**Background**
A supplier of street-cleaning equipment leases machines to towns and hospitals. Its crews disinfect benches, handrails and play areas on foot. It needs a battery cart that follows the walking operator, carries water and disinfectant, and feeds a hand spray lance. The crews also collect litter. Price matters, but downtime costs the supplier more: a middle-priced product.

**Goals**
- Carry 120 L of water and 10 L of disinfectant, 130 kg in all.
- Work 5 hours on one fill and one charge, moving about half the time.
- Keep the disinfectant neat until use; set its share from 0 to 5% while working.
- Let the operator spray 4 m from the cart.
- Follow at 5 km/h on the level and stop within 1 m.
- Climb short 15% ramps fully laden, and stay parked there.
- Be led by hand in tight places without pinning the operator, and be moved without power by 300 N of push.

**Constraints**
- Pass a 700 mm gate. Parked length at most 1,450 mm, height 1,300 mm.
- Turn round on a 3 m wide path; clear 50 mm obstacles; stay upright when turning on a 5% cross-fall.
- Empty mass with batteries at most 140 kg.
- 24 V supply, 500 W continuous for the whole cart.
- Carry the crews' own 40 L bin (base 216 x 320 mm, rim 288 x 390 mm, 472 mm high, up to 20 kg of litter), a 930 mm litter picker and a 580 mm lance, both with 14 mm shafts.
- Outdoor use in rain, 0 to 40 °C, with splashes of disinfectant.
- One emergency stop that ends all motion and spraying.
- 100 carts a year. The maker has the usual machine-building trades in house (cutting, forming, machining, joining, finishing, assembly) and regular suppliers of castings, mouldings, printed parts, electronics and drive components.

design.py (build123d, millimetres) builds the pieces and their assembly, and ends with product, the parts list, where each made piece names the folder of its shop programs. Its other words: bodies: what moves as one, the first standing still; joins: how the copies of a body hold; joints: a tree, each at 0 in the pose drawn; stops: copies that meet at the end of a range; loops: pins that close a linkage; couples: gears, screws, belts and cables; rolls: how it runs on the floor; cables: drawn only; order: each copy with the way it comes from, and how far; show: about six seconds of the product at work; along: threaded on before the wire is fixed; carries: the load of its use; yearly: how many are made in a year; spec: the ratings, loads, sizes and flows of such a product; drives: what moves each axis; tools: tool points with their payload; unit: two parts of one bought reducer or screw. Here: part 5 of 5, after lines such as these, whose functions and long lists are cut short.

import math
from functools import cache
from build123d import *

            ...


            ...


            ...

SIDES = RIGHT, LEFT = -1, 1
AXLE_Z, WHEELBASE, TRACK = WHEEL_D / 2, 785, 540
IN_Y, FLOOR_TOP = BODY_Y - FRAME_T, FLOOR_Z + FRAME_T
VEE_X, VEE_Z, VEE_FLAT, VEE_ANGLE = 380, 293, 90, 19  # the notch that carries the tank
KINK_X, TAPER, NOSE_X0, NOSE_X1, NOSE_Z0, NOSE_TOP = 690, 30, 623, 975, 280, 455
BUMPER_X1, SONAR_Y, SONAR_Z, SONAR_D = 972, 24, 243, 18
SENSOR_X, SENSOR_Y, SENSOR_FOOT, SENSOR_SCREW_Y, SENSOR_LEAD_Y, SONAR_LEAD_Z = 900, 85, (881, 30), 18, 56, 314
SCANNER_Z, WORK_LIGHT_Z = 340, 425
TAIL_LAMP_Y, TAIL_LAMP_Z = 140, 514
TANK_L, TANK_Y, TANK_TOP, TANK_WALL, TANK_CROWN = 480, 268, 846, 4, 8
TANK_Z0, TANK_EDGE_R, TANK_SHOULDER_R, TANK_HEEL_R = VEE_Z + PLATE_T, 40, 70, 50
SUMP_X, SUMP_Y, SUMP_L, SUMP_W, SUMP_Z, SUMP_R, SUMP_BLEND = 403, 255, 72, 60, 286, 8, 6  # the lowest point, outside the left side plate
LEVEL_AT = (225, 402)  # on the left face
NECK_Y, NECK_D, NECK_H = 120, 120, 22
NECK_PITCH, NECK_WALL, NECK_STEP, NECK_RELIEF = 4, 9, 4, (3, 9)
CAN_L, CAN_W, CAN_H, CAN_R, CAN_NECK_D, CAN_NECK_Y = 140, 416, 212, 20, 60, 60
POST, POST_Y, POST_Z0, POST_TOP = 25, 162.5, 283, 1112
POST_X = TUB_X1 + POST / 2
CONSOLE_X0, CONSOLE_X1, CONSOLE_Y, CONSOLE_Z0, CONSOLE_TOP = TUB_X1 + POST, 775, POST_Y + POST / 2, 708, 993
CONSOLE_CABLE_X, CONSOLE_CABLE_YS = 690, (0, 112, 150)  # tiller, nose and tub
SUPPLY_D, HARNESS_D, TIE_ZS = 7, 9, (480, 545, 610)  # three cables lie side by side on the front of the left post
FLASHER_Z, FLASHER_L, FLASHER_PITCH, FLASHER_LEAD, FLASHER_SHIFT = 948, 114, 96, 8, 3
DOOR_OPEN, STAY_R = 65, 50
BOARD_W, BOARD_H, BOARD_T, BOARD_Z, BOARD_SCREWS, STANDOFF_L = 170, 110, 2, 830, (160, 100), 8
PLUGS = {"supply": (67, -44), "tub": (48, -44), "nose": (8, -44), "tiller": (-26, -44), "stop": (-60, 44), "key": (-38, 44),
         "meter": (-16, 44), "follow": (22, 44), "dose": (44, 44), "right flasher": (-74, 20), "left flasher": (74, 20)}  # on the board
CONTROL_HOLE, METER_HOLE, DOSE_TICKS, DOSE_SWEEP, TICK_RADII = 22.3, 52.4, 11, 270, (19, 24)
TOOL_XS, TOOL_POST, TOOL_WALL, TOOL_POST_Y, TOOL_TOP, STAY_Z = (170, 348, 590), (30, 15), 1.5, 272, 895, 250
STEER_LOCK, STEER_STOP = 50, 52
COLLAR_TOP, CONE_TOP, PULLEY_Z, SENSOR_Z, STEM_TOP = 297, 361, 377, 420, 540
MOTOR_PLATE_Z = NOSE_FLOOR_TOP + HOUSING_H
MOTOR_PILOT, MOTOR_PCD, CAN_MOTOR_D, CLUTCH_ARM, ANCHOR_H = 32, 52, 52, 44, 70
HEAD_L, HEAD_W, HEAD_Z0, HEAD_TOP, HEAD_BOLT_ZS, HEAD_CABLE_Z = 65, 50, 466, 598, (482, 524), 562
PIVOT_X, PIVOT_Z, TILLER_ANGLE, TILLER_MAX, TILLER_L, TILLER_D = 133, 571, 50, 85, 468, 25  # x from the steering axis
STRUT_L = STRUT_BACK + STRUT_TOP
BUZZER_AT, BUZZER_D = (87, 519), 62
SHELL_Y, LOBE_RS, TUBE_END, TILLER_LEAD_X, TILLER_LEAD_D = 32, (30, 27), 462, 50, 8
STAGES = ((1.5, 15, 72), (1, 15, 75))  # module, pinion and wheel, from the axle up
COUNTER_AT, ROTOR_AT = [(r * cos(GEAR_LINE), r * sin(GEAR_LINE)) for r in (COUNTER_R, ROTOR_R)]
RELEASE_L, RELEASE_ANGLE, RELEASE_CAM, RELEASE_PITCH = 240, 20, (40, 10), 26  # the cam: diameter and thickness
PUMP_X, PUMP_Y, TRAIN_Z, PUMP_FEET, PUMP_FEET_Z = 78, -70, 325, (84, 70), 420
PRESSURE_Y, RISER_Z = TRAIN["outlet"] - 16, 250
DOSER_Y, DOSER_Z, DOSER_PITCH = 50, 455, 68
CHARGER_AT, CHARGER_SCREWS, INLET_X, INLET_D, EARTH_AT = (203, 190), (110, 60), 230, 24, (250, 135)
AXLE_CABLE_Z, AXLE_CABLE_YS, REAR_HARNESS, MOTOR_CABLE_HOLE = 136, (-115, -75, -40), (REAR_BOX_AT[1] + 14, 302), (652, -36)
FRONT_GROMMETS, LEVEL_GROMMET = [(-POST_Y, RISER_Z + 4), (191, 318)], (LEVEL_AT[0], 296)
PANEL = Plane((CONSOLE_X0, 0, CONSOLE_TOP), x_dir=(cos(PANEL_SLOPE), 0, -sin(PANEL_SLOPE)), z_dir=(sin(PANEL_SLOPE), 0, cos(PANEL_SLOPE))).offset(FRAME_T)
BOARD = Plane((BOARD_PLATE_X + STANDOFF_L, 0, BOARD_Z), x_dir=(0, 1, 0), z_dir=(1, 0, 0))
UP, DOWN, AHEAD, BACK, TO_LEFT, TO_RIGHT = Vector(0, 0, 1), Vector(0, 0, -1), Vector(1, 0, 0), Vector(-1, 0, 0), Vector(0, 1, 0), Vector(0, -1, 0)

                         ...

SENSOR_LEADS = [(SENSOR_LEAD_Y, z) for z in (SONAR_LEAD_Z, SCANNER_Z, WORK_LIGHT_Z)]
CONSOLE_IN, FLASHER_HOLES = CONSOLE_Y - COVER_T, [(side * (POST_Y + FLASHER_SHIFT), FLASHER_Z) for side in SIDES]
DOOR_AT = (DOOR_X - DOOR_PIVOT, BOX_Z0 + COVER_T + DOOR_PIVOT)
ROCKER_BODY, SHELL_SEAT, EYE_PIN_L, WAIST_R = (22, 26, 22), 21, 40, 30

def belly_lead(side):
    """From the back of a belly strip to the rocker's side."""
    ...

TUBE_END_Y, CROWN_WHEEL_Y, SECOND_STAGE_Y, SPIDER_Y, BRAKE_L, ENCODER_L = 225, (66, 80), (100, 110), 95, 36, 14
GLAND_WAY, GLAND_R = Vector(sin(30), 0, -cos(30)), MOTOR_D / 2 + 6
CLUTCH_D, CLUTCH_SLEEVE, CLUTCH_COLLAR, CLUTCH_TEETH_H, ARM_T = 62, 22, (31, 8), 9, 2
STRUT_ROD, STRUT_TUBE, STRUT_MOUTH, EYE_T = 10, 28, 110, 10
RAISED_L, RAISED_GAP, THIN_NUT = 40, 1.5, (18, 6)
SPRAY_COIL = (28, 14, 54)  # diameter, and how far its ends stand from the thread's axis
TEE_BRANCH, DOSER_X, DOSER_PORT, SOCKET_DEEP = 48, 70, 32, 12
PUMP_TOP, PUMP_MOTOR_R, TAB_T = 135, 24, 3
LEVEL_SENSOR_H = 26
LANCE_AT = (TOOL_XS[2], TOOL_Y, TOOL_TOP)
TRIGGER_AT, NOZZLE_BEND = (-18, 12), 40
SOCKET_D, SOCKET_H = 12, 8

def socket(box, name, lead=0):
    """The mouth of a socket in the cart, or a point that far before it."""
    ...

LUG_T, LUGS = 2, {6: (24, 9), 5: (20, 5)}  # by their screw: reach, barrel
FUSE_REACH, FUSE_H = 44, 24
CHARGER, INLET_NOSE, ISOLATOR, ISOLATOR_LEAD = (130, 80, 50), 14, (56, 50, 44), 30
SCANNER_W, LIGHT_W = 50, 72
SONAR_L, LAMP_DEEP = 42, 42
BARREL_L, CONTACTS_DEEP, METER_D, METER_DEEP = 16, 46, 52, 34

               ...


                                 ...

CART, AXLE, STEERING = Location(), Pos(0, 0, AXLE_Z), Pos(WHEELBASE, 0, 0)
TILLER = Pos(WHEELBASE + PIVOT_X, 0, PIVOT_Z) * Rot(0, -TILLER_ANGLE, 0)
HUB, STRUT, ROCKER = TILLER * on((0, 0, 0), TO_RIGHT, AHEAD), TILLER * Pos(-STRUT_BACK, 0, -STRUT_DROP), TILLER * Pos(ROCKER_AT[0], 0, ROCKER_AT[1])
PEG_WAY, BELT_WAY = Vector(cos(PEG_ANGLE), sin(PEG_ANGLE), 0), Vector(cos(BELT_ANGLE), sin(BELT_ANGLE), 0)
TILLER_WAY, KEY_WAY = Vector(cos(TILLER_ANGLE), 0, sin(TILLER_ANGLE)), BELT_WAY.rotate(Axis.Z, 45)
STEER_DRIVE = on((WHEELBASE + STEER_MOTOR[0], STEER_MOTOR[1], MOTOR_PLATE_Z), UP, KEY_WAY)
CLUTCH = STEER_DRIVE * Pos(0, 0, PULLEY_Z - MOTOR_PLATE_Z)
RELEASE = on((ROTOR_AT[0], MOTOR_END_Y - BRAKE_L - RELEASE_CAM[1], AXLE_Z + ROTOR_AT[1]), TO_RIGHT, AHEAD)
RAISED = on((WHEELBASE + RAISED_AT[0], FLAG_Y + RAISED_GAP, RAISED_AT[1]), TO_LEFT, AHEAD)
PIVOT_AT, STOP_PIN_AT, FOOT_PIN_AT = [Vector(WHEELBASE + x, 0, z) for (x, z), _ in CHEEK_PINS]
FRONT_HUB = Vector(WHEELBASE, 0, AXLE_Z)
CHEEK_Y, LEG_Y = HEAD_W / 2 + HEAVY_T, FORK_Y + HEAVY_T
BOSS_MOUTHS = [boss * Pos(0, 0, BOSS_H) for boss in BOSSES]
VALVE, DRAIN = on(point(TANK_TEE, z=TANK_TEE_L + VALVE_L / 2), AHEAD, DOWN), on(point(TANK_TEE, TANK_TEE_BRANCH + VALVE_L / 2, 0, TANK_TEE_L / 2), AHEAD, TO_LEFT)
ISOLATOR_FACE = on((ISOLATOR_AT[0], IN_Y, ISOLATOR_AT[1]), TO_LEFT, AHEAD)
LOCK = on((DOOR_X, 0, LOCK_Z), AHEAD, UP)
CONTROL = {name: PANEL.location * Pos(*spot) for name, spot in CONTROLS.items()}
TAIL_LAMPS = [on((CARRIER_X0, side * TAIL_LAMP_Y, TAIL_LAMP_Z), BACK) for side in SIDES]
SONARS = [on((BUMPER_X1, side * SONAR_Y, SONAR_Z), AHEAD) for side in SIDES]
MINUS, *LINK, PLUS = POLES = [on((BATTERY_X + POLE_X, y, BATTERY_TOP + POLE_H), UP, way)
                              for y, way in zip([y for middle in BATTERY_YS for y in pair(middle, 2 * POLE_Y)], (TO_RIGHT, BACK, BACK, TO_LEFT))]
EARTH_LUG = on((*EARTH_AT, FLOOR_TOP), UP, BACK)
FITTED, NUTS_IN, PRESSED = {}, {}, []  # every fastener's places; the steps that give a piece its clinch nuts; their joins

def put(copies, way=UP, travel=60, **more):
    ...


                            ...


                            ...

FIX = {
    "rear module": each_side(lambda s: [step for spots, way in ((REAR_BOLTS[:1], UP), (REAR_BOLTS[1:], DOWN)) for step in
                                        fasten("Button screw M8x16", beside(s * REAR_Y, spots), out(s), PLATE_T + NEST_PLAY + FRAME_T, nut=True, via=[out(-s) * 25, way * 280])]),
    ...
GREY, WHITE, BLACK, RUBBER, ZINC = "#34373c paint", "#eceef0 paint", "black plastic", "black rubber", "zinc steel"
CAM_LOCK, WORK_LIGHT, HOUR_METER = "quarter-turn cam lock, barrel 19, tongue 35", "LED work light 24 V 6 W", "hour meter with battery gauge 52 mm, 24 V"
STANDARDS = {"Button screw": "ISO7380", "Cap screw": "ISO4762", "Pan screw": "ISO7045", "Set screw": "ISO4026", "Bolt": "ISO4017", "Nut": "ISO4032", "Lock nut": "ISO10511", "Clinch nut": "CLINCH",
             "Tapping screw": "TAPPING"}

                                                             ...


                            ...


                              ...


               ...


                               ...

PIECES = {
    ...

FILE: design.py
    "Lock cam": bought(CAM_LOCK, "steel", ZINC, 10),
    "Lock ring": bought(CAM_LOCK, "steel", ZINC, 3, axial(female, (19, 1), 0, 3)),
    "Door knob": bought("knob 16 with brass insert M4", "PA6 and brass", "grey plastic", 3, axial(female, metric(4), 0, 9)),
    "Door rivet": {"bought": "RIVET 4x3"},
    "Grommet": bought("slit cable grommet with membrane, groove 25 x 2, bore 19", "rubber", RUBBER, 3),
    "Console grommet": bought("slit cable grommet with membrane, groove 25 x 1.2, bore 19", "rubber", RUBBER, 3),
    "Cable tie": bought("weatherproof nylon harness tie 4.8 x 200, drawn round a 25 tube, 220 N", "PA66", BLACK, 1.2),
    "Cable bush": bought("slit cable bush for a 14 hole, bore 11", "PA6", BLACK, 0.4),
    "Floor cable bush": bought("slit cable bush for a 14 hole, bore 11, 6 long", "PA6", BLACK, 0.5),
    "Flasher cable bush": bought("open cable bush for a 7 hole, bore 4", "PA6", BLACK, 0.2),
    "Tiller cable bush": bought("open cable bush for an 8 hole, bore 5", "PA6", BLACK, 0.2),
    "Head cable bush": bought("slit cable bush for a 16 hole, bore 13", "PA6", BLACK, 0.5),
    "Post liner": bought("open end insert for tube 25 x 25 x 2", "polyethylene", BLACK, 1),
    "Rail plug": bought("end insert for tube 40 x 20 x 2", "polyethylene", BLACK, 5),
    "Post plug": bought("tube end plug or cap, plug for tube 25 x 25 x 1-2.5", "polyethylene", BLACK, 4),
    "Tool post plug": bought("end insert for tube 30 x 15 x 1.5", "polyethylene", BLACK, 3),
    "Standoff": {"bought": "STANDOFF M3x8"},
    "Stud": {"bought": "STUD M5x12"},
    **{name: {"bought": f"{STANDARDS[kind]} {size}"} for name in FITTED for kind, size in [name.rsplit(" ", 1)]}}
PIECES["Pan screw M3x6"].update(bought="ISO7045 M3x6 A2", material="stainless steel 304")
for name, d in (("Tank neck", NECK_D), ("Can neck", CAN_NECK_D)):
    PIECES[name]["threads"] = [axial(male, (d, NECK_PITCH), NECK_RELIEF[1], NECK_H - 2.5)]


def first(*names): return put(names)["put"]
def named(*steps): return [name for step in steps for name in step["put"]]
def joined(kind, host, *others): return [[name, *first(host), kind] for name in first(*others)]
def group(name, *steps): return {"group": name, "steps": list(steps)}
def with_nuts(host, *beside_it): return [put([host, *beside_it]), *NUTS_IN[host]]
def prepared(host, *moves): return [group(host, *with_nuts(host)), brought("@" + host, *moves)]
def pairwise(name, travel, *numbers): return [put(copies(name, *numbers[k * len(numbers) // 2:(k + 1) * len(numbers) // 2]), out(side), travel) for k, side in enumerate(SIDES)]
def threaded(name): return {"put": first(name), "in_place": "threaded"}


def rear_wheel(k, shaft, *rings):
    return [*first(shaft), *copies("Axle bearing inner ring", *rings), *[f"{name}-{k}" for name in ("Rear rim", "Rear tyre", "Key", "Wheel washer")], *named(FIX["wheels"][k - 1])]


BODIES = {
    "frame": ["Floor pan-1"],
    "right wheel": rear_wheel(1, "Right half shaft", 1, 2),
    "left wheel": rear_wheel(2, "Left half shaft", 3, 4),
    "differential": first("Differential"),
    "countershaft": first("Countershaft"),
    "traction rotor": first("Traction rotor"),
    "fork": [*first("Fork crown", "Stem", "Front axle", "Hub tube", "Key-3", "Large pulley", "Angle sensor hub", "V-ring", "Steering head", "Head cable bush", "Cable bush-4", "Strut pin", "Stop sleeve", "Buzzer",
                    "Support washer", "Tiller cheek", "Switch cheek", "Raised switch", "Switch nut"),
             *[f"{name}-{k}" for name in ("Fork leg", "Wheel spacer", "Wheel bearing inner ring", "Bearing cone", "Ring nut", "Head dowel", "Pivot pin", "Strut spacer", "Wave washer", "Pin circlip") for k in (1, 2)],
             *copies("Pivot circlip", 1, 2, 3, 4), *copies("Wheel washer", 3, 4), *named(*FIX["wheels"][2:], *FIX["large pulley"], *FIX["sensor hub"], *FIX["cheeks"], *FIX["buzzer"])],
    "front wheel": [*first("Front rim", "Front tyre"), *copies("Wheel bearing outer ring", 1, 2)],
    "steering shaft": [*first("Steering motor shaft", "Motor key", "Clutch hub", "Small pulley"), *named(*FIX["clutch"])],
    "tiller": [*first("Tiller hub", "Stop peg", "Switch flag", "Tiller tube", "Right head shell", "Left head shell", "Dowel", "Rocker body", "Tiller cable bush"), *copies("Bush", 1, 2), *copies("Belly strip", 1, 2), *named(*FIX["shells"])],
    "strut rod": first("Gas spring rod"),
    "strut tube": first("Gas spring tube"),
    "rocker": first("Rocker"),
    "door": [*first("Door", "Lock barrel", "Lock ring", "Door knob"), *named(*FIX["door knob"])],
    "lock": first("Lock plug", "Lock cam"),
    "valve": first("Valve handle"),
    "drain": first("Valve handle-2"),
    "isolator": first("Isolator knob"),
    "brake release": [*first("Release cam", "Release lever"), *named(*FIX["release"])],
    "trigger": first("Trigger"),
    "stop button": first("Stop button head"),
    "switch key": first("Switch key"),
    "follow button": first("Follow button"),
    "dose knob": first("Dose knob")}

JOINS = [
    *joined("weld", "Floor pan", "Right side plate", "Left side plate", "Nose floor", "Right post", "Left post", "Battery tray", *copies("Side rib", 1, 2, 3, 4)),
    *joined("weld", "Right side plate", "Nose floor", "Nose gusset-1", "Side rail-1", *copies("Strap lug", 1, 2), *copies("Side rib", 1, 2)),
    *joined("weld", "Left side plate", "Nose floor", "Nose gusset-2", "Side rail-2", "Side rail-3", "Tool shelf", *copies("Strap lug", 3, 4), *copies("Side rib", 3, 4)),
    *joined("weld", "Side rail-3", *copies("Post stay", 1, 2, 3)),
    *joined("weld", "Nose floor", *copies("Nose gusset", 1, 2), *copies("Stop peg", 2, 3)),
    *[join for post_name in ("Right post", "Left post") for join in joined("weld", post_name, "Top bar", "Console case", "Nose floor")],
    *joined("weld", "Console case", "Console front"),
    *joined("weld", "Tool shelf", "Side rail-2"),
    *[join for k in (1, 2, 3) for join in joined("weld", f"Tool post-{k}", "Tool shelf", f"Post stay-{k}", f"Clamp plate-{k}")],
    *joined("weld", "Right rear plate", "Pump shelf", "Axle seat-1"),
    *joined("weld", "Left rear plate", "Pump shelf", "Axle seat-2"),
    *joined("weld", "Carrier", "Carrier back", "Carrier rib"),
    *joined("weld", "Nose wall", "Lamp sill", "Nose top"),
    *joined("weld", "Fork crown", "Stem", *copies("Fork leg", 1, 2)),
    *joined("weld", "Tiller hub", "Tiller tube", "Stop peg", "Switch flag"),
    *joined("weld", "Water tank", *copies("Tank boss", 1, 2), *copies("Tank neck", 1, 2)),  # spin welded, as on the disinfectant tank
    *joined("weld", "Disinfectant tank", "Tank boss-3", "Can neck"),
    *joined("glue", "Battery tray", "Battery mat"),
    *joined("glue", "Battery bar", "Battery pad"),
    *joined("glue", "Right head shell", "Belly strip-1"),
    *joined("glue", "Left head shell", "Belly strip-2"),
    *joined("tie", "Left post", *copies("Cable tie", 1, 2, 3)),
    *PRESSED,
    *joined("press", "Floor pan", *copies("Stud", *range(1, 8))),
    *joined("press", "Front rim", *copies("Wheel bearing outer ring", 1, 2)),
    *joined("press", "Board plate", *copies("Standoff", 1, 2, 3, 4)),
    *joined("press", "Bearing housing", "Stem seal", *copies("Bearing cup", 1, 2)),
    *joined("press", "Stem", "V-ring"),
    *joined("press", "Steering head", *copies("Head dowel", 1, 2)),
    *joined("press", "Tiller hub", *copies("Bush", 1, 2)),
    *joined("press", "Charger", "Inlet cap"),
    # Plugs and liners grip by ribs, and cable bushes snap in
    *[join for k in (1, 2, 3) for join in joined("press", f"Side rail-{k}", *copies("Rail plug", k, k + 3))],
    *joined("press", "Right post", "Post liner-1"),
    *joined("press", "Left post", "Post plug"),
    *joined("press", "Nose floor", "Floor cable bush"),
    *joined("press", "Sensor bracket", *copies("Cable bush", 1, 2, 3)),
    *joined("press", "Steering head", "Cable bush-4", "Head cable bush"),
    *joined("press", "Console case", *copies("Flasher cable bush", 1, 2)),
    *joined("press", "Tiller tube", "Tiller cable bush"),
    *[[f"Tool post plug-{k}", f"Tool post-{k}", "press"] for k in (1, 2, 3)],
    # Hoses are pushed into the fittings' collets, which let go when their rings are pressed
    *joined("press", "Suction hose", *copies("Tank elbow", 1, 2)),
    *joined("press", "Feed hose", "Bulkhead fitting", "Feed fitting"),
    *joined("press", "Pressure hose", "Spray valve", "Riser fitting"),
    *joined("press", "Dip hose", "Dosing pump"),
    *joined("press", "Dosing hose", "Dosing pump", "Mixing tee"),
    *joined("press", "Coiled hose", "Outlet elbow", "Lance"),
    *joined("clamp", "Hose clip", "Pressure hose"),
    *joined("clamp", "Suction clip", "Suction hose"),
    *joined("clamp", "Tool clamp-2", "Picker shaft"),
    *joined("clamp", "Tool clamp-3", "Lance"),
    *joined("rests", "Pump shelf", "Disinfectant tank"),
    *joined("rests", "Carrier", "Bin")]


def joint(name, carrier, at, axis, limits=None, kind="hinge", moves=None, **more):
    return {"name": name, "type": kind, "on": carrier, "moves": moves or name, "at": list(at), "axis": list(axis), **({"range": list(limits)} if limits else {}), **more}


TILLER_RANGE, PANEL_WAY = (-TILLER_ANGLE, TILLER_MAX - TILLER_ANGLE), PANEL.z_dir
JOINTS = [
    *[joint(name, "frame", point(AXLE, *spot), TO_LEFT) for name, spot in (("right wheel", (0, -TRACK / 2)), ("left wheel", (0, TRACK / 2)), ("differential", (0, SPIDER_Y)),
                                                                          ("countershaft", (COUNTER_AT[0], SPIDER_Y, COUNTER_AT[1])), ("traction rotor", (ROTOR_AT[0], 0, ROTOR_AT[1])))],
    joint("steering", "frame", (WHEELBASE, 0, CONE_TOP), UP, (-STEER_LOCK, STEER_LOCK), moves="fork"),
    joint("steering shaft", "frame", STEER_DRIVE.position, UP),
    joint("front wheel", "fork", FRONT_HUB, TO_LEFT),
    joint("tiller", "fork", PIVOT_AT, TO_RIGHT, TILLER_RANGE, holds_by=first("Wave washer", "Bush")),  # the gas spring's brake does most of the holding
    joint("strut rod", "fork", FOOT_PIN_AT, TO_RIGHT),
    joint("strut tube", "strut rod", point(STRUT, STRUT_MOUTH), TILLER_WAY, kind="slide", holds_by=first("Gas spring rod", "Gas spring tube")),
    joint("rocker", "tiller", ROCKER.position, TO_RIGHT, (-20, 20), holds_by=first("Rocker body", "Rocker")),
    joint("door", "frame", (DOOR_AT[0], 0, DOOR_AT[1]), TO_LEFT, (0, DOOR_OPEN), after={"lock": 90}, holds_by="hand"),
    joint("lock", "door", LOCK.position, AHEAD, (0, 90), holds_by=first("Lock barrel", "Lock plug")),
    joint("valve", "frame", VALVE.position, BACK, (0, 90), holds_by=first("Valve body", "Valve handle")),
    joint("drain", "frame", DRAIN.position, BACK, (0, 90), holds_by=first("Valve body-2", "Valve handle-2")),
    joint("isolator", "frame", ISOLATOR_FACE.position, TO_LEFT, (0, 90), holds_by=first("Isolator", "Isolator knob")),
    joint("brake release", "frame", RELEASE.position, TO_RIGHT, (0, RELEASE_ANGLE), holds_by=first("Parking brake", "Release cam")),
    joint("trigger", "frame", Vector(LANCE_AT) + Vector(TRIGGER_AT[0], 0, TRIGGER_AT[1]), TO_LEFT, (0, 9), holds_by=first("Lance", "Trigger")),
    joint("stop button", "frame", CONTROL["stop"].position, -PANEL_WAY, (0, 5), "slide", holds_by=first("Stop button body", "Stop button head")),
    joint("follow button", "frame", CONTROL["follow"].position, -PANEL_WAY, (0, 4), "slide", holds_by=first("Follow button body", "Follow button")),
    joint("switch key", "frame", CONTROL["key"].position, PANEL_WAY, (0, 90), holds_by=first("Key switch body", "Switch key")),
    joint("dose knob", "frame", CONTROL["dose"].position, PANEL_WAY, pair(0, DOSE_SWEEP), holds_by=first("Dose potentiometer", "Dose knob"))]


def cable(d, *corners, finish=RUBBER):
    """A cable through the corners, with a bend at each; a body's name holds for the corners after it."""
    spots, body = [], "frame"
    for corner in corners:
        if isinstance(corner, str):
            body = corner
        else:
            spots.append((body, Vector(corner)))
    ways = [(b - a).normalized() for (_, a), (_, b) in zip(spots, spots[1:])]
    through = [(*spots[0], ways[0])]
    for (body, corner), before, after in zip(spots[1:], ways, ways[1:]):
        reach = 3.3 * d * tan(before.get_angle(after) / 2)
        through += [(body, corner - before * reach, before), (body, corner + after * reach, after)]
    through.append((*spots[-1], ways[-1]))
    return {"d": d, "finish": finish, "through": [[body, list(spot), list(way)] for body, spot, way in through]}


def leave(box, name, lead=25): return socket(box, name), socket(box, name, lead)
def enter(box, name, lead=25): return leave(box, name, lead)[::-1]
def unplug(name, lead=20): return [BOARD.from_local_coords((*PLUGS[name], BOARD_T + z)) for z in (8, 8 + lead)]
def lug_end(place, lead=0, screw=6): return point(place, LUGS[screw][0] + lead, 0, LUGS[screw][1] / 2)
def motor_spot(y, drop): return Vector(ROTOR_AT[0], y, AXLE_Z + ROTOR_AT[1] - drop)
def control_lead(name, deep): return cable(3, *unplug(name), point(CONTROL[name], 8, 0, -deep - 16), point(CONTROL[name], 8, 0, -deep))
def isolator_end(way, lead=0): return point(ISOLATOR_FACE, way * (ISOLATOR[0] / 2 + SOCKET_H + lead), 0, -ISOLATOR_LEAD)


def up_the_post(y, grommet_y):
    """Tied to the front of the left post, then in a bow up through the console's floor."""
    x = CONSOLE_X0 + HARNESS_D / 2 + 0.1
    return [(x, y, NOSE_TOP - 50), (x, y, TIE_ZS[-1] + 20), (CONSOLE_CABLE_X, grommet_y, CONSOLE_Z0 - 25)]


def head_loop(y):
    """From the board through the console's floor, in a slack loop, and up through the steering head."""
    return [*[spot + TO_LEFT * y for spot in unplug("tiller", 17)], (CONSOLE_CABLE_X, y, 745), (CONSOLE_CABLE_X, y, 680), (668, y, 515), (712, y, 505),
            "fork", (726, y, HEAD_CABLE_Z), (WHEELBASE + 2, y, HEAD_CABLE_Z), (WHEELBASE + 2, y, HEAD_TOP + 20)]


RED, MOTOR_GLAND = "red rubber", motor_spot(AXLE_CABLE_YS[2], 0) + GLAND_WAY * GLAND_R
(TUB_Y, TUB_Z), (_, NOSE_HOLE_Y, TUB_HOLE_Y), LEVEL_PLUG = FRONT_GROMMETS[1], CONSOLE_CABLE_YS, point(BOSS_MOUTHS[0], 9, 0, LEVEL_SENSOR_H - 7)
# Supply rails
# Mains: the charger's sealed inlet, with its fuse; its earth goes to a stud of its own on the bare floor. While it is plugged in, its contact opens the contactor's coil.
# 24 V battery, 10 mm2: two 12 V 47 Ah blocks in series -> 100 A fuse on the plus pole, for a short in the first cable only -> isolator with 60 A breaker, reset from outside
#   -> plus busbar of the fuse box. The minus pole goes to its minus busbar, which takes the returns of traction, control and charger (8 A on a 10 A breaker, 1.5 mm2).
# 24 V traction, 60 A: contactor -> traction driver (70 A) -> motor (21 A rated, 56 A peak; 6 mm2), brake (1 A) with the switch of its hand release, and encoder (5 V).
# 24 V control, 10 A breaker: supply cable (2 x 1.5 mm2) -> board -> key switch (2 x 1 mm2). The stop button's two contacts (4 x 1 mm2) lie in the contactor's coil (0.3 A) and in
#   the board's load rail, so that it cuts traction, steering, clutch, pumps and spray valve, the brake drops in and the tiller swings free.
# Load rail, with a suppressor of its own: steering bridge (2.2 A rated, limited to 3.5 A; its fault stops the traction; nose harness, 12 x 0.5 mm2). Behind a 3 A fuse: steering clutch
#   (0.4 A; closed in follow mode only), pump (0.6 A) with the spray valve (0.4 A) on its supply terminals, and dosing pump (0.2 A; tub and rear harness, 0.5 mm2 a core). The pump runs as long as the trigger is held, and the dosing pump
#   while a shunt shows more than the valve's 0.4 A: 30 mL/min in 0.4 L/min is 7.5%.
# Keyed 24 V behind a 3 A fuse: contactor's coil, tracking computer, scanner, ultrasonic sensors and work light (1 A; nose harness), tail lamps and level sensors (tub and rear harness).
# Keyed 24 V behind a 2 A fuse, on leads of 0.25 mm2: flashers, buzzer, raised switch and hour meter.
# 5 V 1 A and 3.3 V on the board: microcontroller, CAN to driver and computer, angle sensor (nose harness), rocker and belly strips (tiller cable), follow button, dose knob.
# A touch on a belly strip backs the cart off and brakes it. The strips lie in parallel, 4.1 kohm in all; a higher reading means a broken lead and stops the cart.
# It follows only while the tiller is raised. The angle sensor limits the speed to 0.10 g sideways, a third of what tips the full cart: 6 km/h up to 15 degrees of steering,
#   and 2.9 km/h at full lock.
# The harnesses go in with their plugs on. The thin leads of tiller and flashers are pulled in with their contacts crimped, which then click into the housings.
CABLES = [
    cable(7, lug_end(LINK[0]), lug_end(LINK[0], 25), lug_end(LINK[1], 25), lug_end(LINK[1]), finish=RED),
    cable(7, point(PLUS, FUSE_REACH), point(PLUS, FUSE_REACH + 24), isolator_end(1, 29), isolator_end(1), finish=RED),
    cable(7, isolator_end(-1), isolator_end(-1, 100), (372, 150, 200), *enter("fuses", "battery", 37), finish=RED),
    cable(7, lug_end(MINUS), lug_end(MINUS, 62), (565, -196, 185), (500, -172, 185), (382, -172, 185), (382, -100, 245), *enter("fuses", "minus", 82)),
    cable(7, *leave("fuses", "driver", 70), *enter("driver", "minus", 70)),
    cable(3, (CHARGER_AT[0], IN_Y - 25, CHARGER_AT[1] - CHARGER[1] / 2), (CHARGER_AT[0], IN_Y - 25, 120), lug_end(EARTH_LUG, 20, 5), lug_end(EARTH_LUG, 0, 5), finish="green-yellow rubber"),
    cable(7, *leave("fuses", "contactor", 45), *enter("contactor", "in", 35), finish=RED),
    cable(7, *leave("contactor", "out", 35), *enter("driver", "plus", 45), finish=RED),
    cable(4, *leave("fuses", "coil", 35), *enter("contactor", "coil")),
    cable(5, *leave("fuses", "bus"), *enter("driver", "bus")),
    cable(8, (CHARGER_AT[0] + 50, IN_Y - CHARGER[2], 205), (CHARGER_AT[0] + 50, 70, 205), *enter("fuses", "charger", 42)),
    cable(4, LEVEL_PLUG, (*tuple(LEVEL_PLUG)[:2], 280), (LEVEL_AT[0], 250, 280), (LEVEL_AT[0], 230, LEVEL_GROMMET[1]), (LEVEL_AT[0], 175, LEVEL_GROMMET[1]), *enter("fuses", "level", 70)),  # it dips, and drips outside
    cable(12, socket("driver", "motor"), MOTOR_GLAND + GLAND_WAY * (MOTOR_GLAND.Z - AXLE_CABLE_Z) / -GLAND_WAY.Z, MOTOR_GLAND),
    cable(5, socket("driver", "brake"), motor_spot(AXLE_CABLE_YS[0], AXLE_Z + ROTOR_AT[1] - AXLE_CABLE_Z), motor_spot(AXLE_CABLE_YS[0], 43.5)),
    cable(4, *leave("driver", "encoder", 82), (116, -55, 172), (116, 50, 172), (122, 138, 152), motor_spot(138, 68), motor_spot(138, 25)),
    cable(8, *leave("fuses", "rear", 95), (210, 110, 275), (170, *REAR_HARNESS), socket("rear", "harness")),
    cable(6, *leave("rear", "pump", 60), (15, PUMP_Y, 400), (PUMP_X - PUMP_MOTOR_R, PUMP_Y, 400)),
    cable(4, (PUMP_X, PUMP_Y - PUMP_MOTOR_R, 400), (PUMP_X, PRESSURE_Y, 400), (PUMP_X, PRESSURE_Y, TRAIN_Z + SPRAY_COIL[2])),  # to the spray valve
    cable(4, *leave("rear", "doser", DOSER_Z - 333), (10, DOSER_Y, DOSER_Z), (DOSER_X - 14, DOSER_Y, DOSER_Z)),
    cable(5, *leave("rear", "level"), (45, 160, 362), point(BOSS_MOUTHS[2], z=LEVEL_SENSOR_H + 26), point(BOSS_MOUTHS[2], z=LEVEL_SENSOR_H)),

    cable(5, *leave("rear", "left lamp", TAIL_LAMP_Z - 333), point(TAIL_LAMPS[1], z=-90), point(TAIL_LAMPS[1], z=-LAMP_DEEP)),
    cable(5, *leave("rear", "right lamp", 175), (25, -TAIL_LAMP_Y, 508), point(TAIL_LAMPS[0], z=-90), point(TAIL_LAMPS[0], z=-LAMP_DEEP)),
    cable(SUPPLY_D, *leave("fuses", "supply", 100), (378, 168, 263), (550, 168, 263), (590, TUB_Y - 4.6, TUB_Z), (672, TUB_Y - 4.6, TUB_Z), *up_the_post(POST_Y, TUB_HOLE_Y - 4.6),
          (CONSOLE_CABLE_X, TUB_HOLE_Y - 4.6, 745), *unplug("supply", 26)[::-1]),
    cable(HARNESS_D, *leave("fuses", "main", 80), (378, 178, 243), (540, 178, 243), (578, TUB_Y + 3.8, TUB_Z), (672, TUB_Y + 3.8, TUB_Z), *up_the_post(POST_Y + 8, TUB_HOLE_Y + 3.8),
          (CONSOLE_CABLE_X, TUB_HOLE_Y + 3.8, 820), (706, 95, 825), *unplug("tub", 33)[::-1]),
    cable(HARNESS_D, *leave("nose", "harness", 35), (CONSOLE_X0 + HARNESS_D / 2 + 0.1, POST_Y - 8, 372), *up_the_post(POST_Y - 8, NOSE_HOLE_Y)[1:], (CONSOLE_CABLE_X, NOSE_HOLE_Y, 730), *unplug("nose", 35)[::-1]),
    cable(5, *leave("nose", "motor", 22), (*MOTOR_CABLE_HOLE, 360), (*MOTOR_CABLE_HOLE, 215), *[point(STEER_DRIVE, z=215 - MOTOR_PLATE_Z) + Vector(cos(111), sin(111), 0) * CAN_MOTOR_D / 2]),
    cable(4, *leave("nose", "clutch", 42), (655, -45, 378), (650, -55, 428), CLUTCH.position + Vector(cos(120), sin(120), 0) * CLUTCH_D / 2 + UP * (428 - PULLEY_Z)),
    cable(4, *leave("nose", "angle", 18), (680, 52, 362), (680, 52, 430), (730, 0, 430), (WHEELBASE - 29, 0, 430)),
    cable(5, *leave("nose", "computer", 20), *enter("computer", "bus", 20)),
    cable(5, *leave("computer", "scanner", 18), (840, 75, 351), (875, *SENSOR_LEADS[1]), (920, *SENSOR_LEADS[1]), (920, SCANNER_W / 2, SCANNER_Z)),
    cable(4, *leave("computer", "light", 92), (845, 100, WORK_LIGHT_Z), (878, *SENSOR_LEADS[2]), (917, *SENSOR_LEADS[2]), (917, LIGHT_W / 2, WORK_LIGHT_Z)),
    cable(4, *leave("computer", "left sonar", 15), (840, 92, 310), (878, SENSOR_LEAD_Y + 2.5, SONAR_LEAD_Z), (917, SENSOR_LEAD_Y + 2.5, SONAR_LEAD_Z), (914, SONAR_Y, SONAR_Z), point(SONARS[1], z=-SONAR_L)),
    cable(4, *leave("computer", "right sonar", 15), (835, 74, 312), (878, SENSOR_LEAD_Y - 2.5, SONAR_LEAD_Z), (917, SENSOR_LEAD_Y - 2.5, SONAR_LEAD_Z), (914, -SONAR_Y, SONAR_LEAD_Z), (914, -SONAR_Y, SONAR_Z),
          point(SONARS[0], z=-SONAR_L)),
    cable(4, *head_loop(-3.2), (855, -90, HEAD_TOP + 28), "tiller", point(TILLER, TILLER_LEAD_X, -62), point(TILLER, TILLER_LEAD_X, 6.5), point(TILLER, 150, 0, -6.5), point(TILLER, TUBE_END + 2, 0, -6.5),
          point(ROCKER, -14, 0, ROCKER_BODY[2] / 2)),  # its bow beside the hinge is the slack for the level tiller
    *[cable(3, "tiller", *[point(TILLER, *spot) for spot in belly_lead(side)]) for side in SIDES],
    cable(3, *head_loop(3.6), (WHEELBASE + 75, 72, HEAD_TOP + 15), point(RAISED, z=RAISED_L + 22), point(RAISED, z=RAISED_L)),
    cable(3, *head_loop(0.45), (WHEELBASE + BUZZER_AT[0] - 10, -CHEEK_Y - 8, HEAD_TOP + 8), (WHEELBASE + BUZZER_AT[0], -CHEEK_Y - 8, BUZZER_AT[1] + BUZZER_D / 2)),
    cable(7, *unplug("stop", 35), point(CONTROL["stop"], 4, 45, -36), point(CONTROL["stop"], 4, 19, -36)),
    cable(7, *unplug("key", 23), point(CONTROL["key"], 6, 0, -CONTACTS_DEEP - 20), point(CONTROL["key"], 6, 0, -CONTACTS_DEEP)),
    *[control_lead(name, deep) for name, deep in (("follow", CONTACTS_DEEP), ("meter", METER_DEEP), ("dose", BARREL_L))],
    *[cable(3, *unplug(name), (694, side * 160, 925), (680, *hole), (POST_X + FLASHER_SHIFT, *hole), (POST_X + FLASHER_SHIFT, side * CONSOLE_Y, FLASHER_Z))
      for side, name, hole in zip(SIDES, ("right flasher", "left flasher"), FLASHER_HOLES)]]

TRANSAXLE_PARTS = [*first("Axle housing", "Right half shaft", "Left half shaft", "Differential", "Countershaft", "Traction stator", "Traction rotor", "Parking brake", "Release cam", "Motor encoder"),
                   *copies("Axle bearing outer ring", 1, 2, 3, 4), *copies("Axle bearing inner ring", 1, 2, 3, 4), *copies("Axle seal", 1, 2)]
ORDER = [
    # the frame
    put("Floor pan"), put(["Right post", "Left post"], UP, 260), put("Top bar"), put("Nose floor", AHEAD), put(copies("Stop peg", 2, 3), DOWN, 10), put("Right side plate", TO_RIGHT), put("Left side plate", TO_LEFT),
    put(copies("Nose gusset", 1, 2), DOWN, 190), put(copies("Side rib", 1, 2, 3, 4), UP, 220), *pairwise("Side rail", 30, 1, 2), put("Side rail-3", TO_LEFT, 30), *pairwise("Strap lug", 30, 1, 2, 3, 4), put("Tool shelf", TO_LEFT), put(copies("Post stay", 1, 2, 3), TO_LEFT), put(copies("Tool post", 1, 2, 3), TO_LEFT),
    put(copies("Clamp plate", 1, 2, 3), TO_LEFT), put("Console case", AHEAD), put("Console front", AHEAD, 130), put("Battery tray", UP, 450),
    *[step for host in ("Floor pan", "Right side plate", "Left side plate", "Console case", "Console front") for step in NUTS_IN[host]],
    put(copies("Stud", *range(1, 7)), AHEAD, 15), put("Stud-7", DOWN, 15), put(copies("Rail plug", 1, 2, 3), BACK, 15), put(copies("Rail plug", 4, 5, 6), AHEAD, 15),
    put(["Post plug", *copies("Tool post plug", 1, 2, 3)], UP, 15), put("Post liner", DOWN, 200),
    put(copies("Grommet", *range(1, 6)), AHEAD, 10), put(copies("Grommet", 6, 7), AHEAD, 10), put("Grommet-8", TO_LEFT, 10), put([*copies("Console grommet", 1, 2, 3), "Floor cable bush"], UP, 10),
    brought(copies("Flasher cable bush", 1, 2), AHEAD * 30, UP * 80),
    # the rear axle
    group("rear module", put("Pump shelf"), put("Right rear plate", TO_RIGHT), put("Left rear plate", TO_LEFT), put(copies("Axle seat", 1, 2), DOWN),
          *NUTS_IN["Pump shelf"], *NUTS_IN["Right rear plate"], *NUTS_IN["Left rear plate"], group("axle", put(TRANSAXLE_PARTS), put("Release lever", TO_RIGHT, 10), *FIX["release"]), put("@axle", DOWN, 180),
          put(copies("Axle saddle", 1, 2), DOWN, 70), *FIX["saddles"]),
    put("@rear module", BACK, 120), *FIX["rear module"], put(copies("Key", 1, 2), UP, 10),
    *[put([f"Rear rim-{k}", f"Rear tyre-{k}"], out(side), 100) for k, side in zip((1, 2), SIDES)], *pairwise("Wheel washer", 25, 1, 2), *FIX["wheels"][:2],
    # the battery bay
    put(["Traction driver", "Contactor", "Fuse box"], UP, 100), *FIX["floor"], put("Earth lug", UP, 450), *FIX["earth"], put("Charger", TO_RIGHT, 18), *FIX["charger"], put("Inlet cap", TO_LEFT, 100),
    put(["Isolator", "Isolator knob"], TO_RIGHT, 25), *FIX["isolator"], put("Hose clip", TO_LEFT, 10), *FIX["hose clip"],
    put("Battery mat", UP, 200), put("Battery-1", UP, 300), put("Battery-2", UP, 300), put(copies("Battery pillar", 1, 2), UP, 300),
    group("battery bar", put("Battery bar"), put("Battery pad", DOWN, 10)), put("@battery bar"), *FIX["battery bar"], put(["Terminal fuse", *copies("Cable lug", 1, 2, 3)], UP, 250), *FIX["poles"],
    # the pumps, while the bay is open
    group("pump", put("Pump"), put("Mixing tee", TO_LEFT, 12), put("Feed fitting", TO_LEFT, 12), put("Accumulator", TO_RIGHT, 12), put("Spray valve", TO_RIGHT, 12)),
    brought("@pump", BACK * 15, UP * 30, BACK * 330), put("Dosing pump", BACK, 340), *FIX["pumps"],
    group("strainer", put(["Strainer", "Strainer bowl"]), put("Tank elbow-2", TO_LEFT, 12)), put("@strainer", TO_LEFT, 20), put("Bulkhead fitting", TO_RIGHT, 20),
    group("outlet", put("Hose outlet"), put("Riser fitting", DOWN, 10), put("Outlet elbow", UP, 10)), put("@outlet", UP, 50), *FIX["outlet"],
    *[threaded(name) for name in ("Pressure hose", "Feed hose", "Dosing hose")],  # the pressure hose is pushed into its fitting above the post, and drawn back as the outlet goes in
    put("Rear terminal box"), *FIX["rear box"], *prepared("Can fence", UP * 30, BACK * 230), *FIX["fence"],
    group("can", put("Disinfectant tank"), put("Can neck", UP, 10), put("Tank boss-3", AHEAD, 10), put("Level sensor-2", AHEAD, 35), put("Can cap", UP, 25)), brought("@can", UP * 28, BACK * 220), threaded("Dip hose"),
    # the water tank, whose joints all lie outside
    put("Cradle", UP, 200),
    group("water tank", put("Water tank"), put(copies("Tank neck", 1, 2), UP, 10), put("Tank boss-1", TO_LEFT, 10), put("Tank boss-2", DOWN, 10), put("Level sensor-1", TO_LEFT, 35), put("Tank tee", DOWN, 15),
          put(["Valve body", "Valve handle"], DOWN, 15), put(["Valve body-2", "Valve handle-2"], TO_LEFT, 15), put("Tank elbow", DOWN, 12)),
    put("@water tank", UP, 400),
    *[step for k, bolts in enumerate(FIX["strap bolts"], 1) for step in (group(f"strap {k}", put(f"Tank strap-{k}"), put(copies("Strap shoe", 2 * k - 1, 2 * k), UP, 10), *bolts), put(f"@strap {k}", UP, 580))],
    *FIX["straps"], put(copies("Tank cap", 1, 2), UP, 25), put("Suction clip", UP, 20), *FIX["suction clip"], threaded("Suction hose"),
    # the steering
    put(["Nose terminal box", "Tracking computer"]), *FIX["nose boxes"],
    group("housing", put("Bearing housing"), put(["Bearing cup-1", "Bearing cone-1"], DOWN, 30), put("Stem seal", DOWN, 10)), put("@housing", UP, 10), *FIX["housing"],
    group("fork", put("Fork crown"), put("Stem", UP, 10), put(copies("Fork leg", 1, 2), DOWN)), put("@fork", DOWN, 260), put(["Bearing cup-2", "Bearing cone-2"], UP, 200), put("Support washer", UP, 185), put("Ring nut-1", UP, 185), put("Ring nut-2", UP, 180),
    group("steering drive", put("Motor plate"), put(["Steering gearbox", "Steering motor", "Steering motor shaft"], DOWN, 40), *FIX["steering motor"], put("Sensor post"), *FIX["sensor post"],
          put("Motor key", KEY_WAY, 5), put(["Clutch hub", "Small pulley", "Clutch coil"], UP, 40), *FIX["clutch"]),
    put("@steering drive", UP, 180), *FIX["motor plate"], put("Key-3", AHEAD, 10), put("Large pulley", UP, 170), *FIX["large pulley"],
    {"put": first("Belt"), "in_place": "wound"},  # it is endless: laid on with the motor plate slid inward, whose screws are then tightened through the large pulley
    put(["Angle sensor", "Angle sensor hub"], UP, 135), *FIX["sensor hub"], *FIX["angle sensor"],
    group("front wheel", put(["Front rim", "Front tyre"]), put(["Wheel bearing outer ring-1", "Wheel bearing inner ring-1"], TO_RIGHT, 15), put("Hub tube", TO_LEFT, 70),
          put(["Wheel bearing outer ring-2", "Wheel bearing inner ring-2"], TO_LEFT, 15)), put("@front wheel", DOWN, 160), put(copies("Wheel spacer", 1, 2), DOWN, 40),
    put("Front axle", TO_RIGHT, 135), *pairwise("Wheel washer", 25, 3, 4), *FIX["wheels"][2:], put("Motor guard", DOWN, 130), *FIX["guard"],
    group("sensors", put("Sensor bracket"), put(copies("Cable bush", 1, 2, 3), AHEAD, 10), put("Laser scanner", AHEAD), put(["Work light", "Work light lens"], AHEAD), *FIX["sensors"]), put("@sensors", AHEAD), *FIX["sensor bracket"],
    # the console
    group("board", *with_nuts("Board plate"), put(copies("Standoff", 1, 2, 3, 4), BACK, 10), put("Controller board", AHEAD, 20), *FIX["board"]), brought("@board", UP * 195, AHEAD * 130), *FIX["board plate"],
    put("Glove box", AHEAD, 70), *FIX["glove box"],
    group("door", put("Door"), put(["Lock barrel", "Lock plug"], AHEAD, 20), put("Lock ring", BACK, 20), put("Door knob", AHEAD, 10), *FIX["door knob"]),
    put("@door", AHEAD, 75), *pairwise("Door rivet", 8, 1, 2, 3, 4), brought("Lock cam", BACK, UP * 130),  # the cam is screwed on with the door open
    group("panel", put("Control panel"), *[put(parts, PANEL_WAY, 40) for parts in (["Stop button body", "Stop button head"], ["Key switch body", "Switch key"], ["Follow button body", "Follow button"], ["Dose potentiometer", "Dose knob"], "Hour meter")],
          put(["Meter nut", *copies("Panel nut", 1, 2, 3, 4)], -PANEL_WAY, 35), put(["Stop button contacts", "Key switch contacts", "Follow button contacts"], -PANEL_WAY, 10)),
    put("@panel", UP, 70), *FIX["panel"], *pairwise("Flasher", 20, 1, 2), *FIX["flashers"],
    {"put": copies("Cable tie", 1, 2, 3), "in_place": "tied"},
    # the nose and the tiller
    group("bumper", *with_nuts("Bumper"), put(copies("Ultrasonic sensor", 1, 2), AHEAD, 45), put(copies("Sensor nut", 1, 2), BACK, 40)), put("@bumper", DOWN, 290), *FIX["bumper"],
    group("nose", put("Nose wall"), put("Lamp sill"), put("Nose top"), *NUTS_IN["Nose top"]), put("@nose", AHEAD, 340), *FIX["nose"], put("Deck plate", UP, 90), *FIX["deck"], put("V-ring", UP, 85),
    group("head", put("Steering head"), put(copies("Head dowel", 1, 2), TO_LEFT, 60), put("Cable bush-4", BACK, 10), put("Head cable bush", UP, 10)), put("@head", UP, 80),
    group("cheek", put("Tiller cheek"), put("Buzzer", TO_RIGHT, 16), *FIX["buzzer"]), put("@cheek", TO_RIGHT, 20),
    # the hinge is stacked from the left on its three pins, and the bolts then draw the cheeks together against the wave washers
    put([*copies("Pivot pin", 1, 2), "Strut pin"], TO_LEFT, 15), put([*copies("Pivot circlip", 1, 2), "Pin circlip-1"], TO_RIGHT, 6), put(["Wave washer-1", "Strut spacer-1", "Stop sleeve"], TO_LEFT, 65),
    group("tiller", put("Tiller hub"), put("Tiller tube", TILLER_WAY, 12), put("Stop peg", point(HUB, *PEG_WAY) - PIVOT_AT, 12), put("Switch flag", TO_LEFT, 14),
          *pairwise("Bush", 14, 1, 2), put("Tiller cable bush", TO_RIGHT, 10), put("Right head shell", TO_RIGHT, 20),
          put(["Rocker body", "Rocker"], TO_LEFT, 20), put(["Gas spring rod", "Gas spring tube"], TO_LEFT, 20), put("Dowel", TO_LEFT, 45), put("Left head shell", TO_LEFT, 25), *FIX["shells"],
          put(copies("Belly strip", 1, 2), TILLER_WAY, 35)),
    put("@tiller", TO_LEFT, 65), put(["Wave washer-2", "Strut spacer-2"], TO_LEFT, 35),
    group("switch cheek", put("Switch cheek"), put("Raised switch", TO_LEFT, 25), put("Switch nut", TO_LEFT, 25)), put("@switch cheek", TO_LEFT, 25), *FIX["cheeks"],
    put([*copies("Pivot circlip", 3, 4), "Pin circlip-2"], TO_LEFT, 6),
    # the carrier and the tools
    group("carrier", put("Carrier"), put("Carrier rib", DOWN), put("Carrier back", BACK), *NUTS_IN["Carrier back"], put(copies("Tail lamp", 1, 2), BACK, 45), put(copies("Panel nut", 5, 6), AHEAD, 45)), brought("@carrier", UP * 6, BACK * 40, UP * 300),
    put(["Bin stop", *copies("Bin retainer", 1, 2)]), *FIX["uprights"], put("Bin backrest", BACK), *FIX["backrest"], put(["Bin", "Bin lid", "Bin bail"], UP, 210),
    put(copies("Tool clamp", 1, 2, 3), TO_LEFT, 10), *FIX["tool clamps"], put(["Picker shaft", "Picker handle"], TO_LEFT, 30), put(["Lance", "Trigger"], TO_LEFT, 30),
    threaded("Coiled hose")]  # it is only plugged in at both ends

product = {
    "name": "Follow-me sanitizing sprayer cart",
    "yearly": 100,
    "pieces": PIECES,
    "bodies": BODIES,
    "joins": JOINS,
    "joints": JOINTS,
    "stops": [{"joint": "tiller", "at": TILLER_RANGE[0], "between": first("Stop peg", "Stop sleeve")}, {"joint": "tiller", "at": TILLER_RANGE[1], "between": first("Tiller tube", "Stop sleeve")},
              {"joint": "door", "at": 0, "between": first("Door", "Glove box")}, {"joint": "door", "at": DOOR_OPEN, "between": first("Door", "Door rivet-2")}],
    "loops": [{"between": ["strut tube", "tiller"], "at": list(point(STRUT, STRUT_L)), "axis": list(TO_RIGHT)}],
    "couples": [*[{"follows": f"{side.lower()} wheel", "drive": "differential", "ratio": 1, "between": first(f"{side} half shaft", "Differential"), "unit": True} for side in ("Right", "Left")],
                {"follows": "countershaft", "drive": "differential", "ratio": -STAGES[0][2] / STAGES[0][1], "between": first("Countershaft", "Differential"), "unit": True},
                {"follows": "traction rotor", "drive": "countershaft", "ratio": -STAGES[1][2] / STAGES[1][1], "between": first("Traction rotor", "Countershaft"), "unit": True},
                {"follows": "steering shaft", "drive": "steering", "between": first("Small pulley", "Large pulley"), "belt": "Belt-1"}],
    "drives": [{"joint": "differential", "by": first("Traction stator", "Traction rotor"), "rated": 29, "peak": 78, "speed": 735, "brake": True},
               {"joint": "steering", "by": first("Steering gearbox", "Steering motor shaft"), "rated": 28, "peak": 45, "speed": 60, "brake": False}],
    "rolls": {"along": list(AHEAD), "wheels": [["right wheel", "Rear tyre-1"], ["left wheel", "Rear tyre-2"], ["front wheel", "Front tyre-1"]], "driven_by": "right wheel"},  # both rear wheels drive
    "tools": [{"on": "Water tank-1", "at": [VEE_X, 0, (TANK_Z0 + TANK_TOP) / 2], "payload_kg": 130}],  # 10 kg of it ride in the disinfectant tank
    "carries": [{"on": ["Cradle-1"], "newtons": 1200}, {"on": ["Pump shelf-1"], "newtons": 100}, {"on": ["Bin-1"], "newtons": 200}],
    "cables": CABLES,
    "order": ORDER,
    "show": [{"move": {"switch key": 90, "dose knob": 60}, "seconds": 0.5}, {"light": True, "seconds": 0.3}, {"move": {"differential": 300}, "seconds": 1.5}, {"move": {"steering": 40, "differential": 400}, "seconds": 1},
             {"move": {"steering": -40, "differential": 530, "trigger": 9}, "seconds": 1.3}, {"move": {"steering": 0, "tiller": -35, "trigger": 0}, "seconds": 0.8}, {"move": {"rocker": -20, "differential": 660}, "seconds": 0.7},
             {"move": {"tiller": 0, "rocker": 0}, "seconds": 0.6}],
    "spec": {"size": [None, 630, 1140], "grams": 121000, "volts": 24, "watts": 500, "run_hours": 5,
             "loads": [{"in": "Accumulator-1", "bar": 4.5}],
             "flows": [{"of": "water", "bar": 3.5, "in": [SUMP_X, SUMP_Y, SUMP_Z - 4], "out": [*LANCE_AT[:2], TOOL_TOP - 380], "open": {"valve": 0}, "shut": {"valve": 90}, "bore": 4}]}}
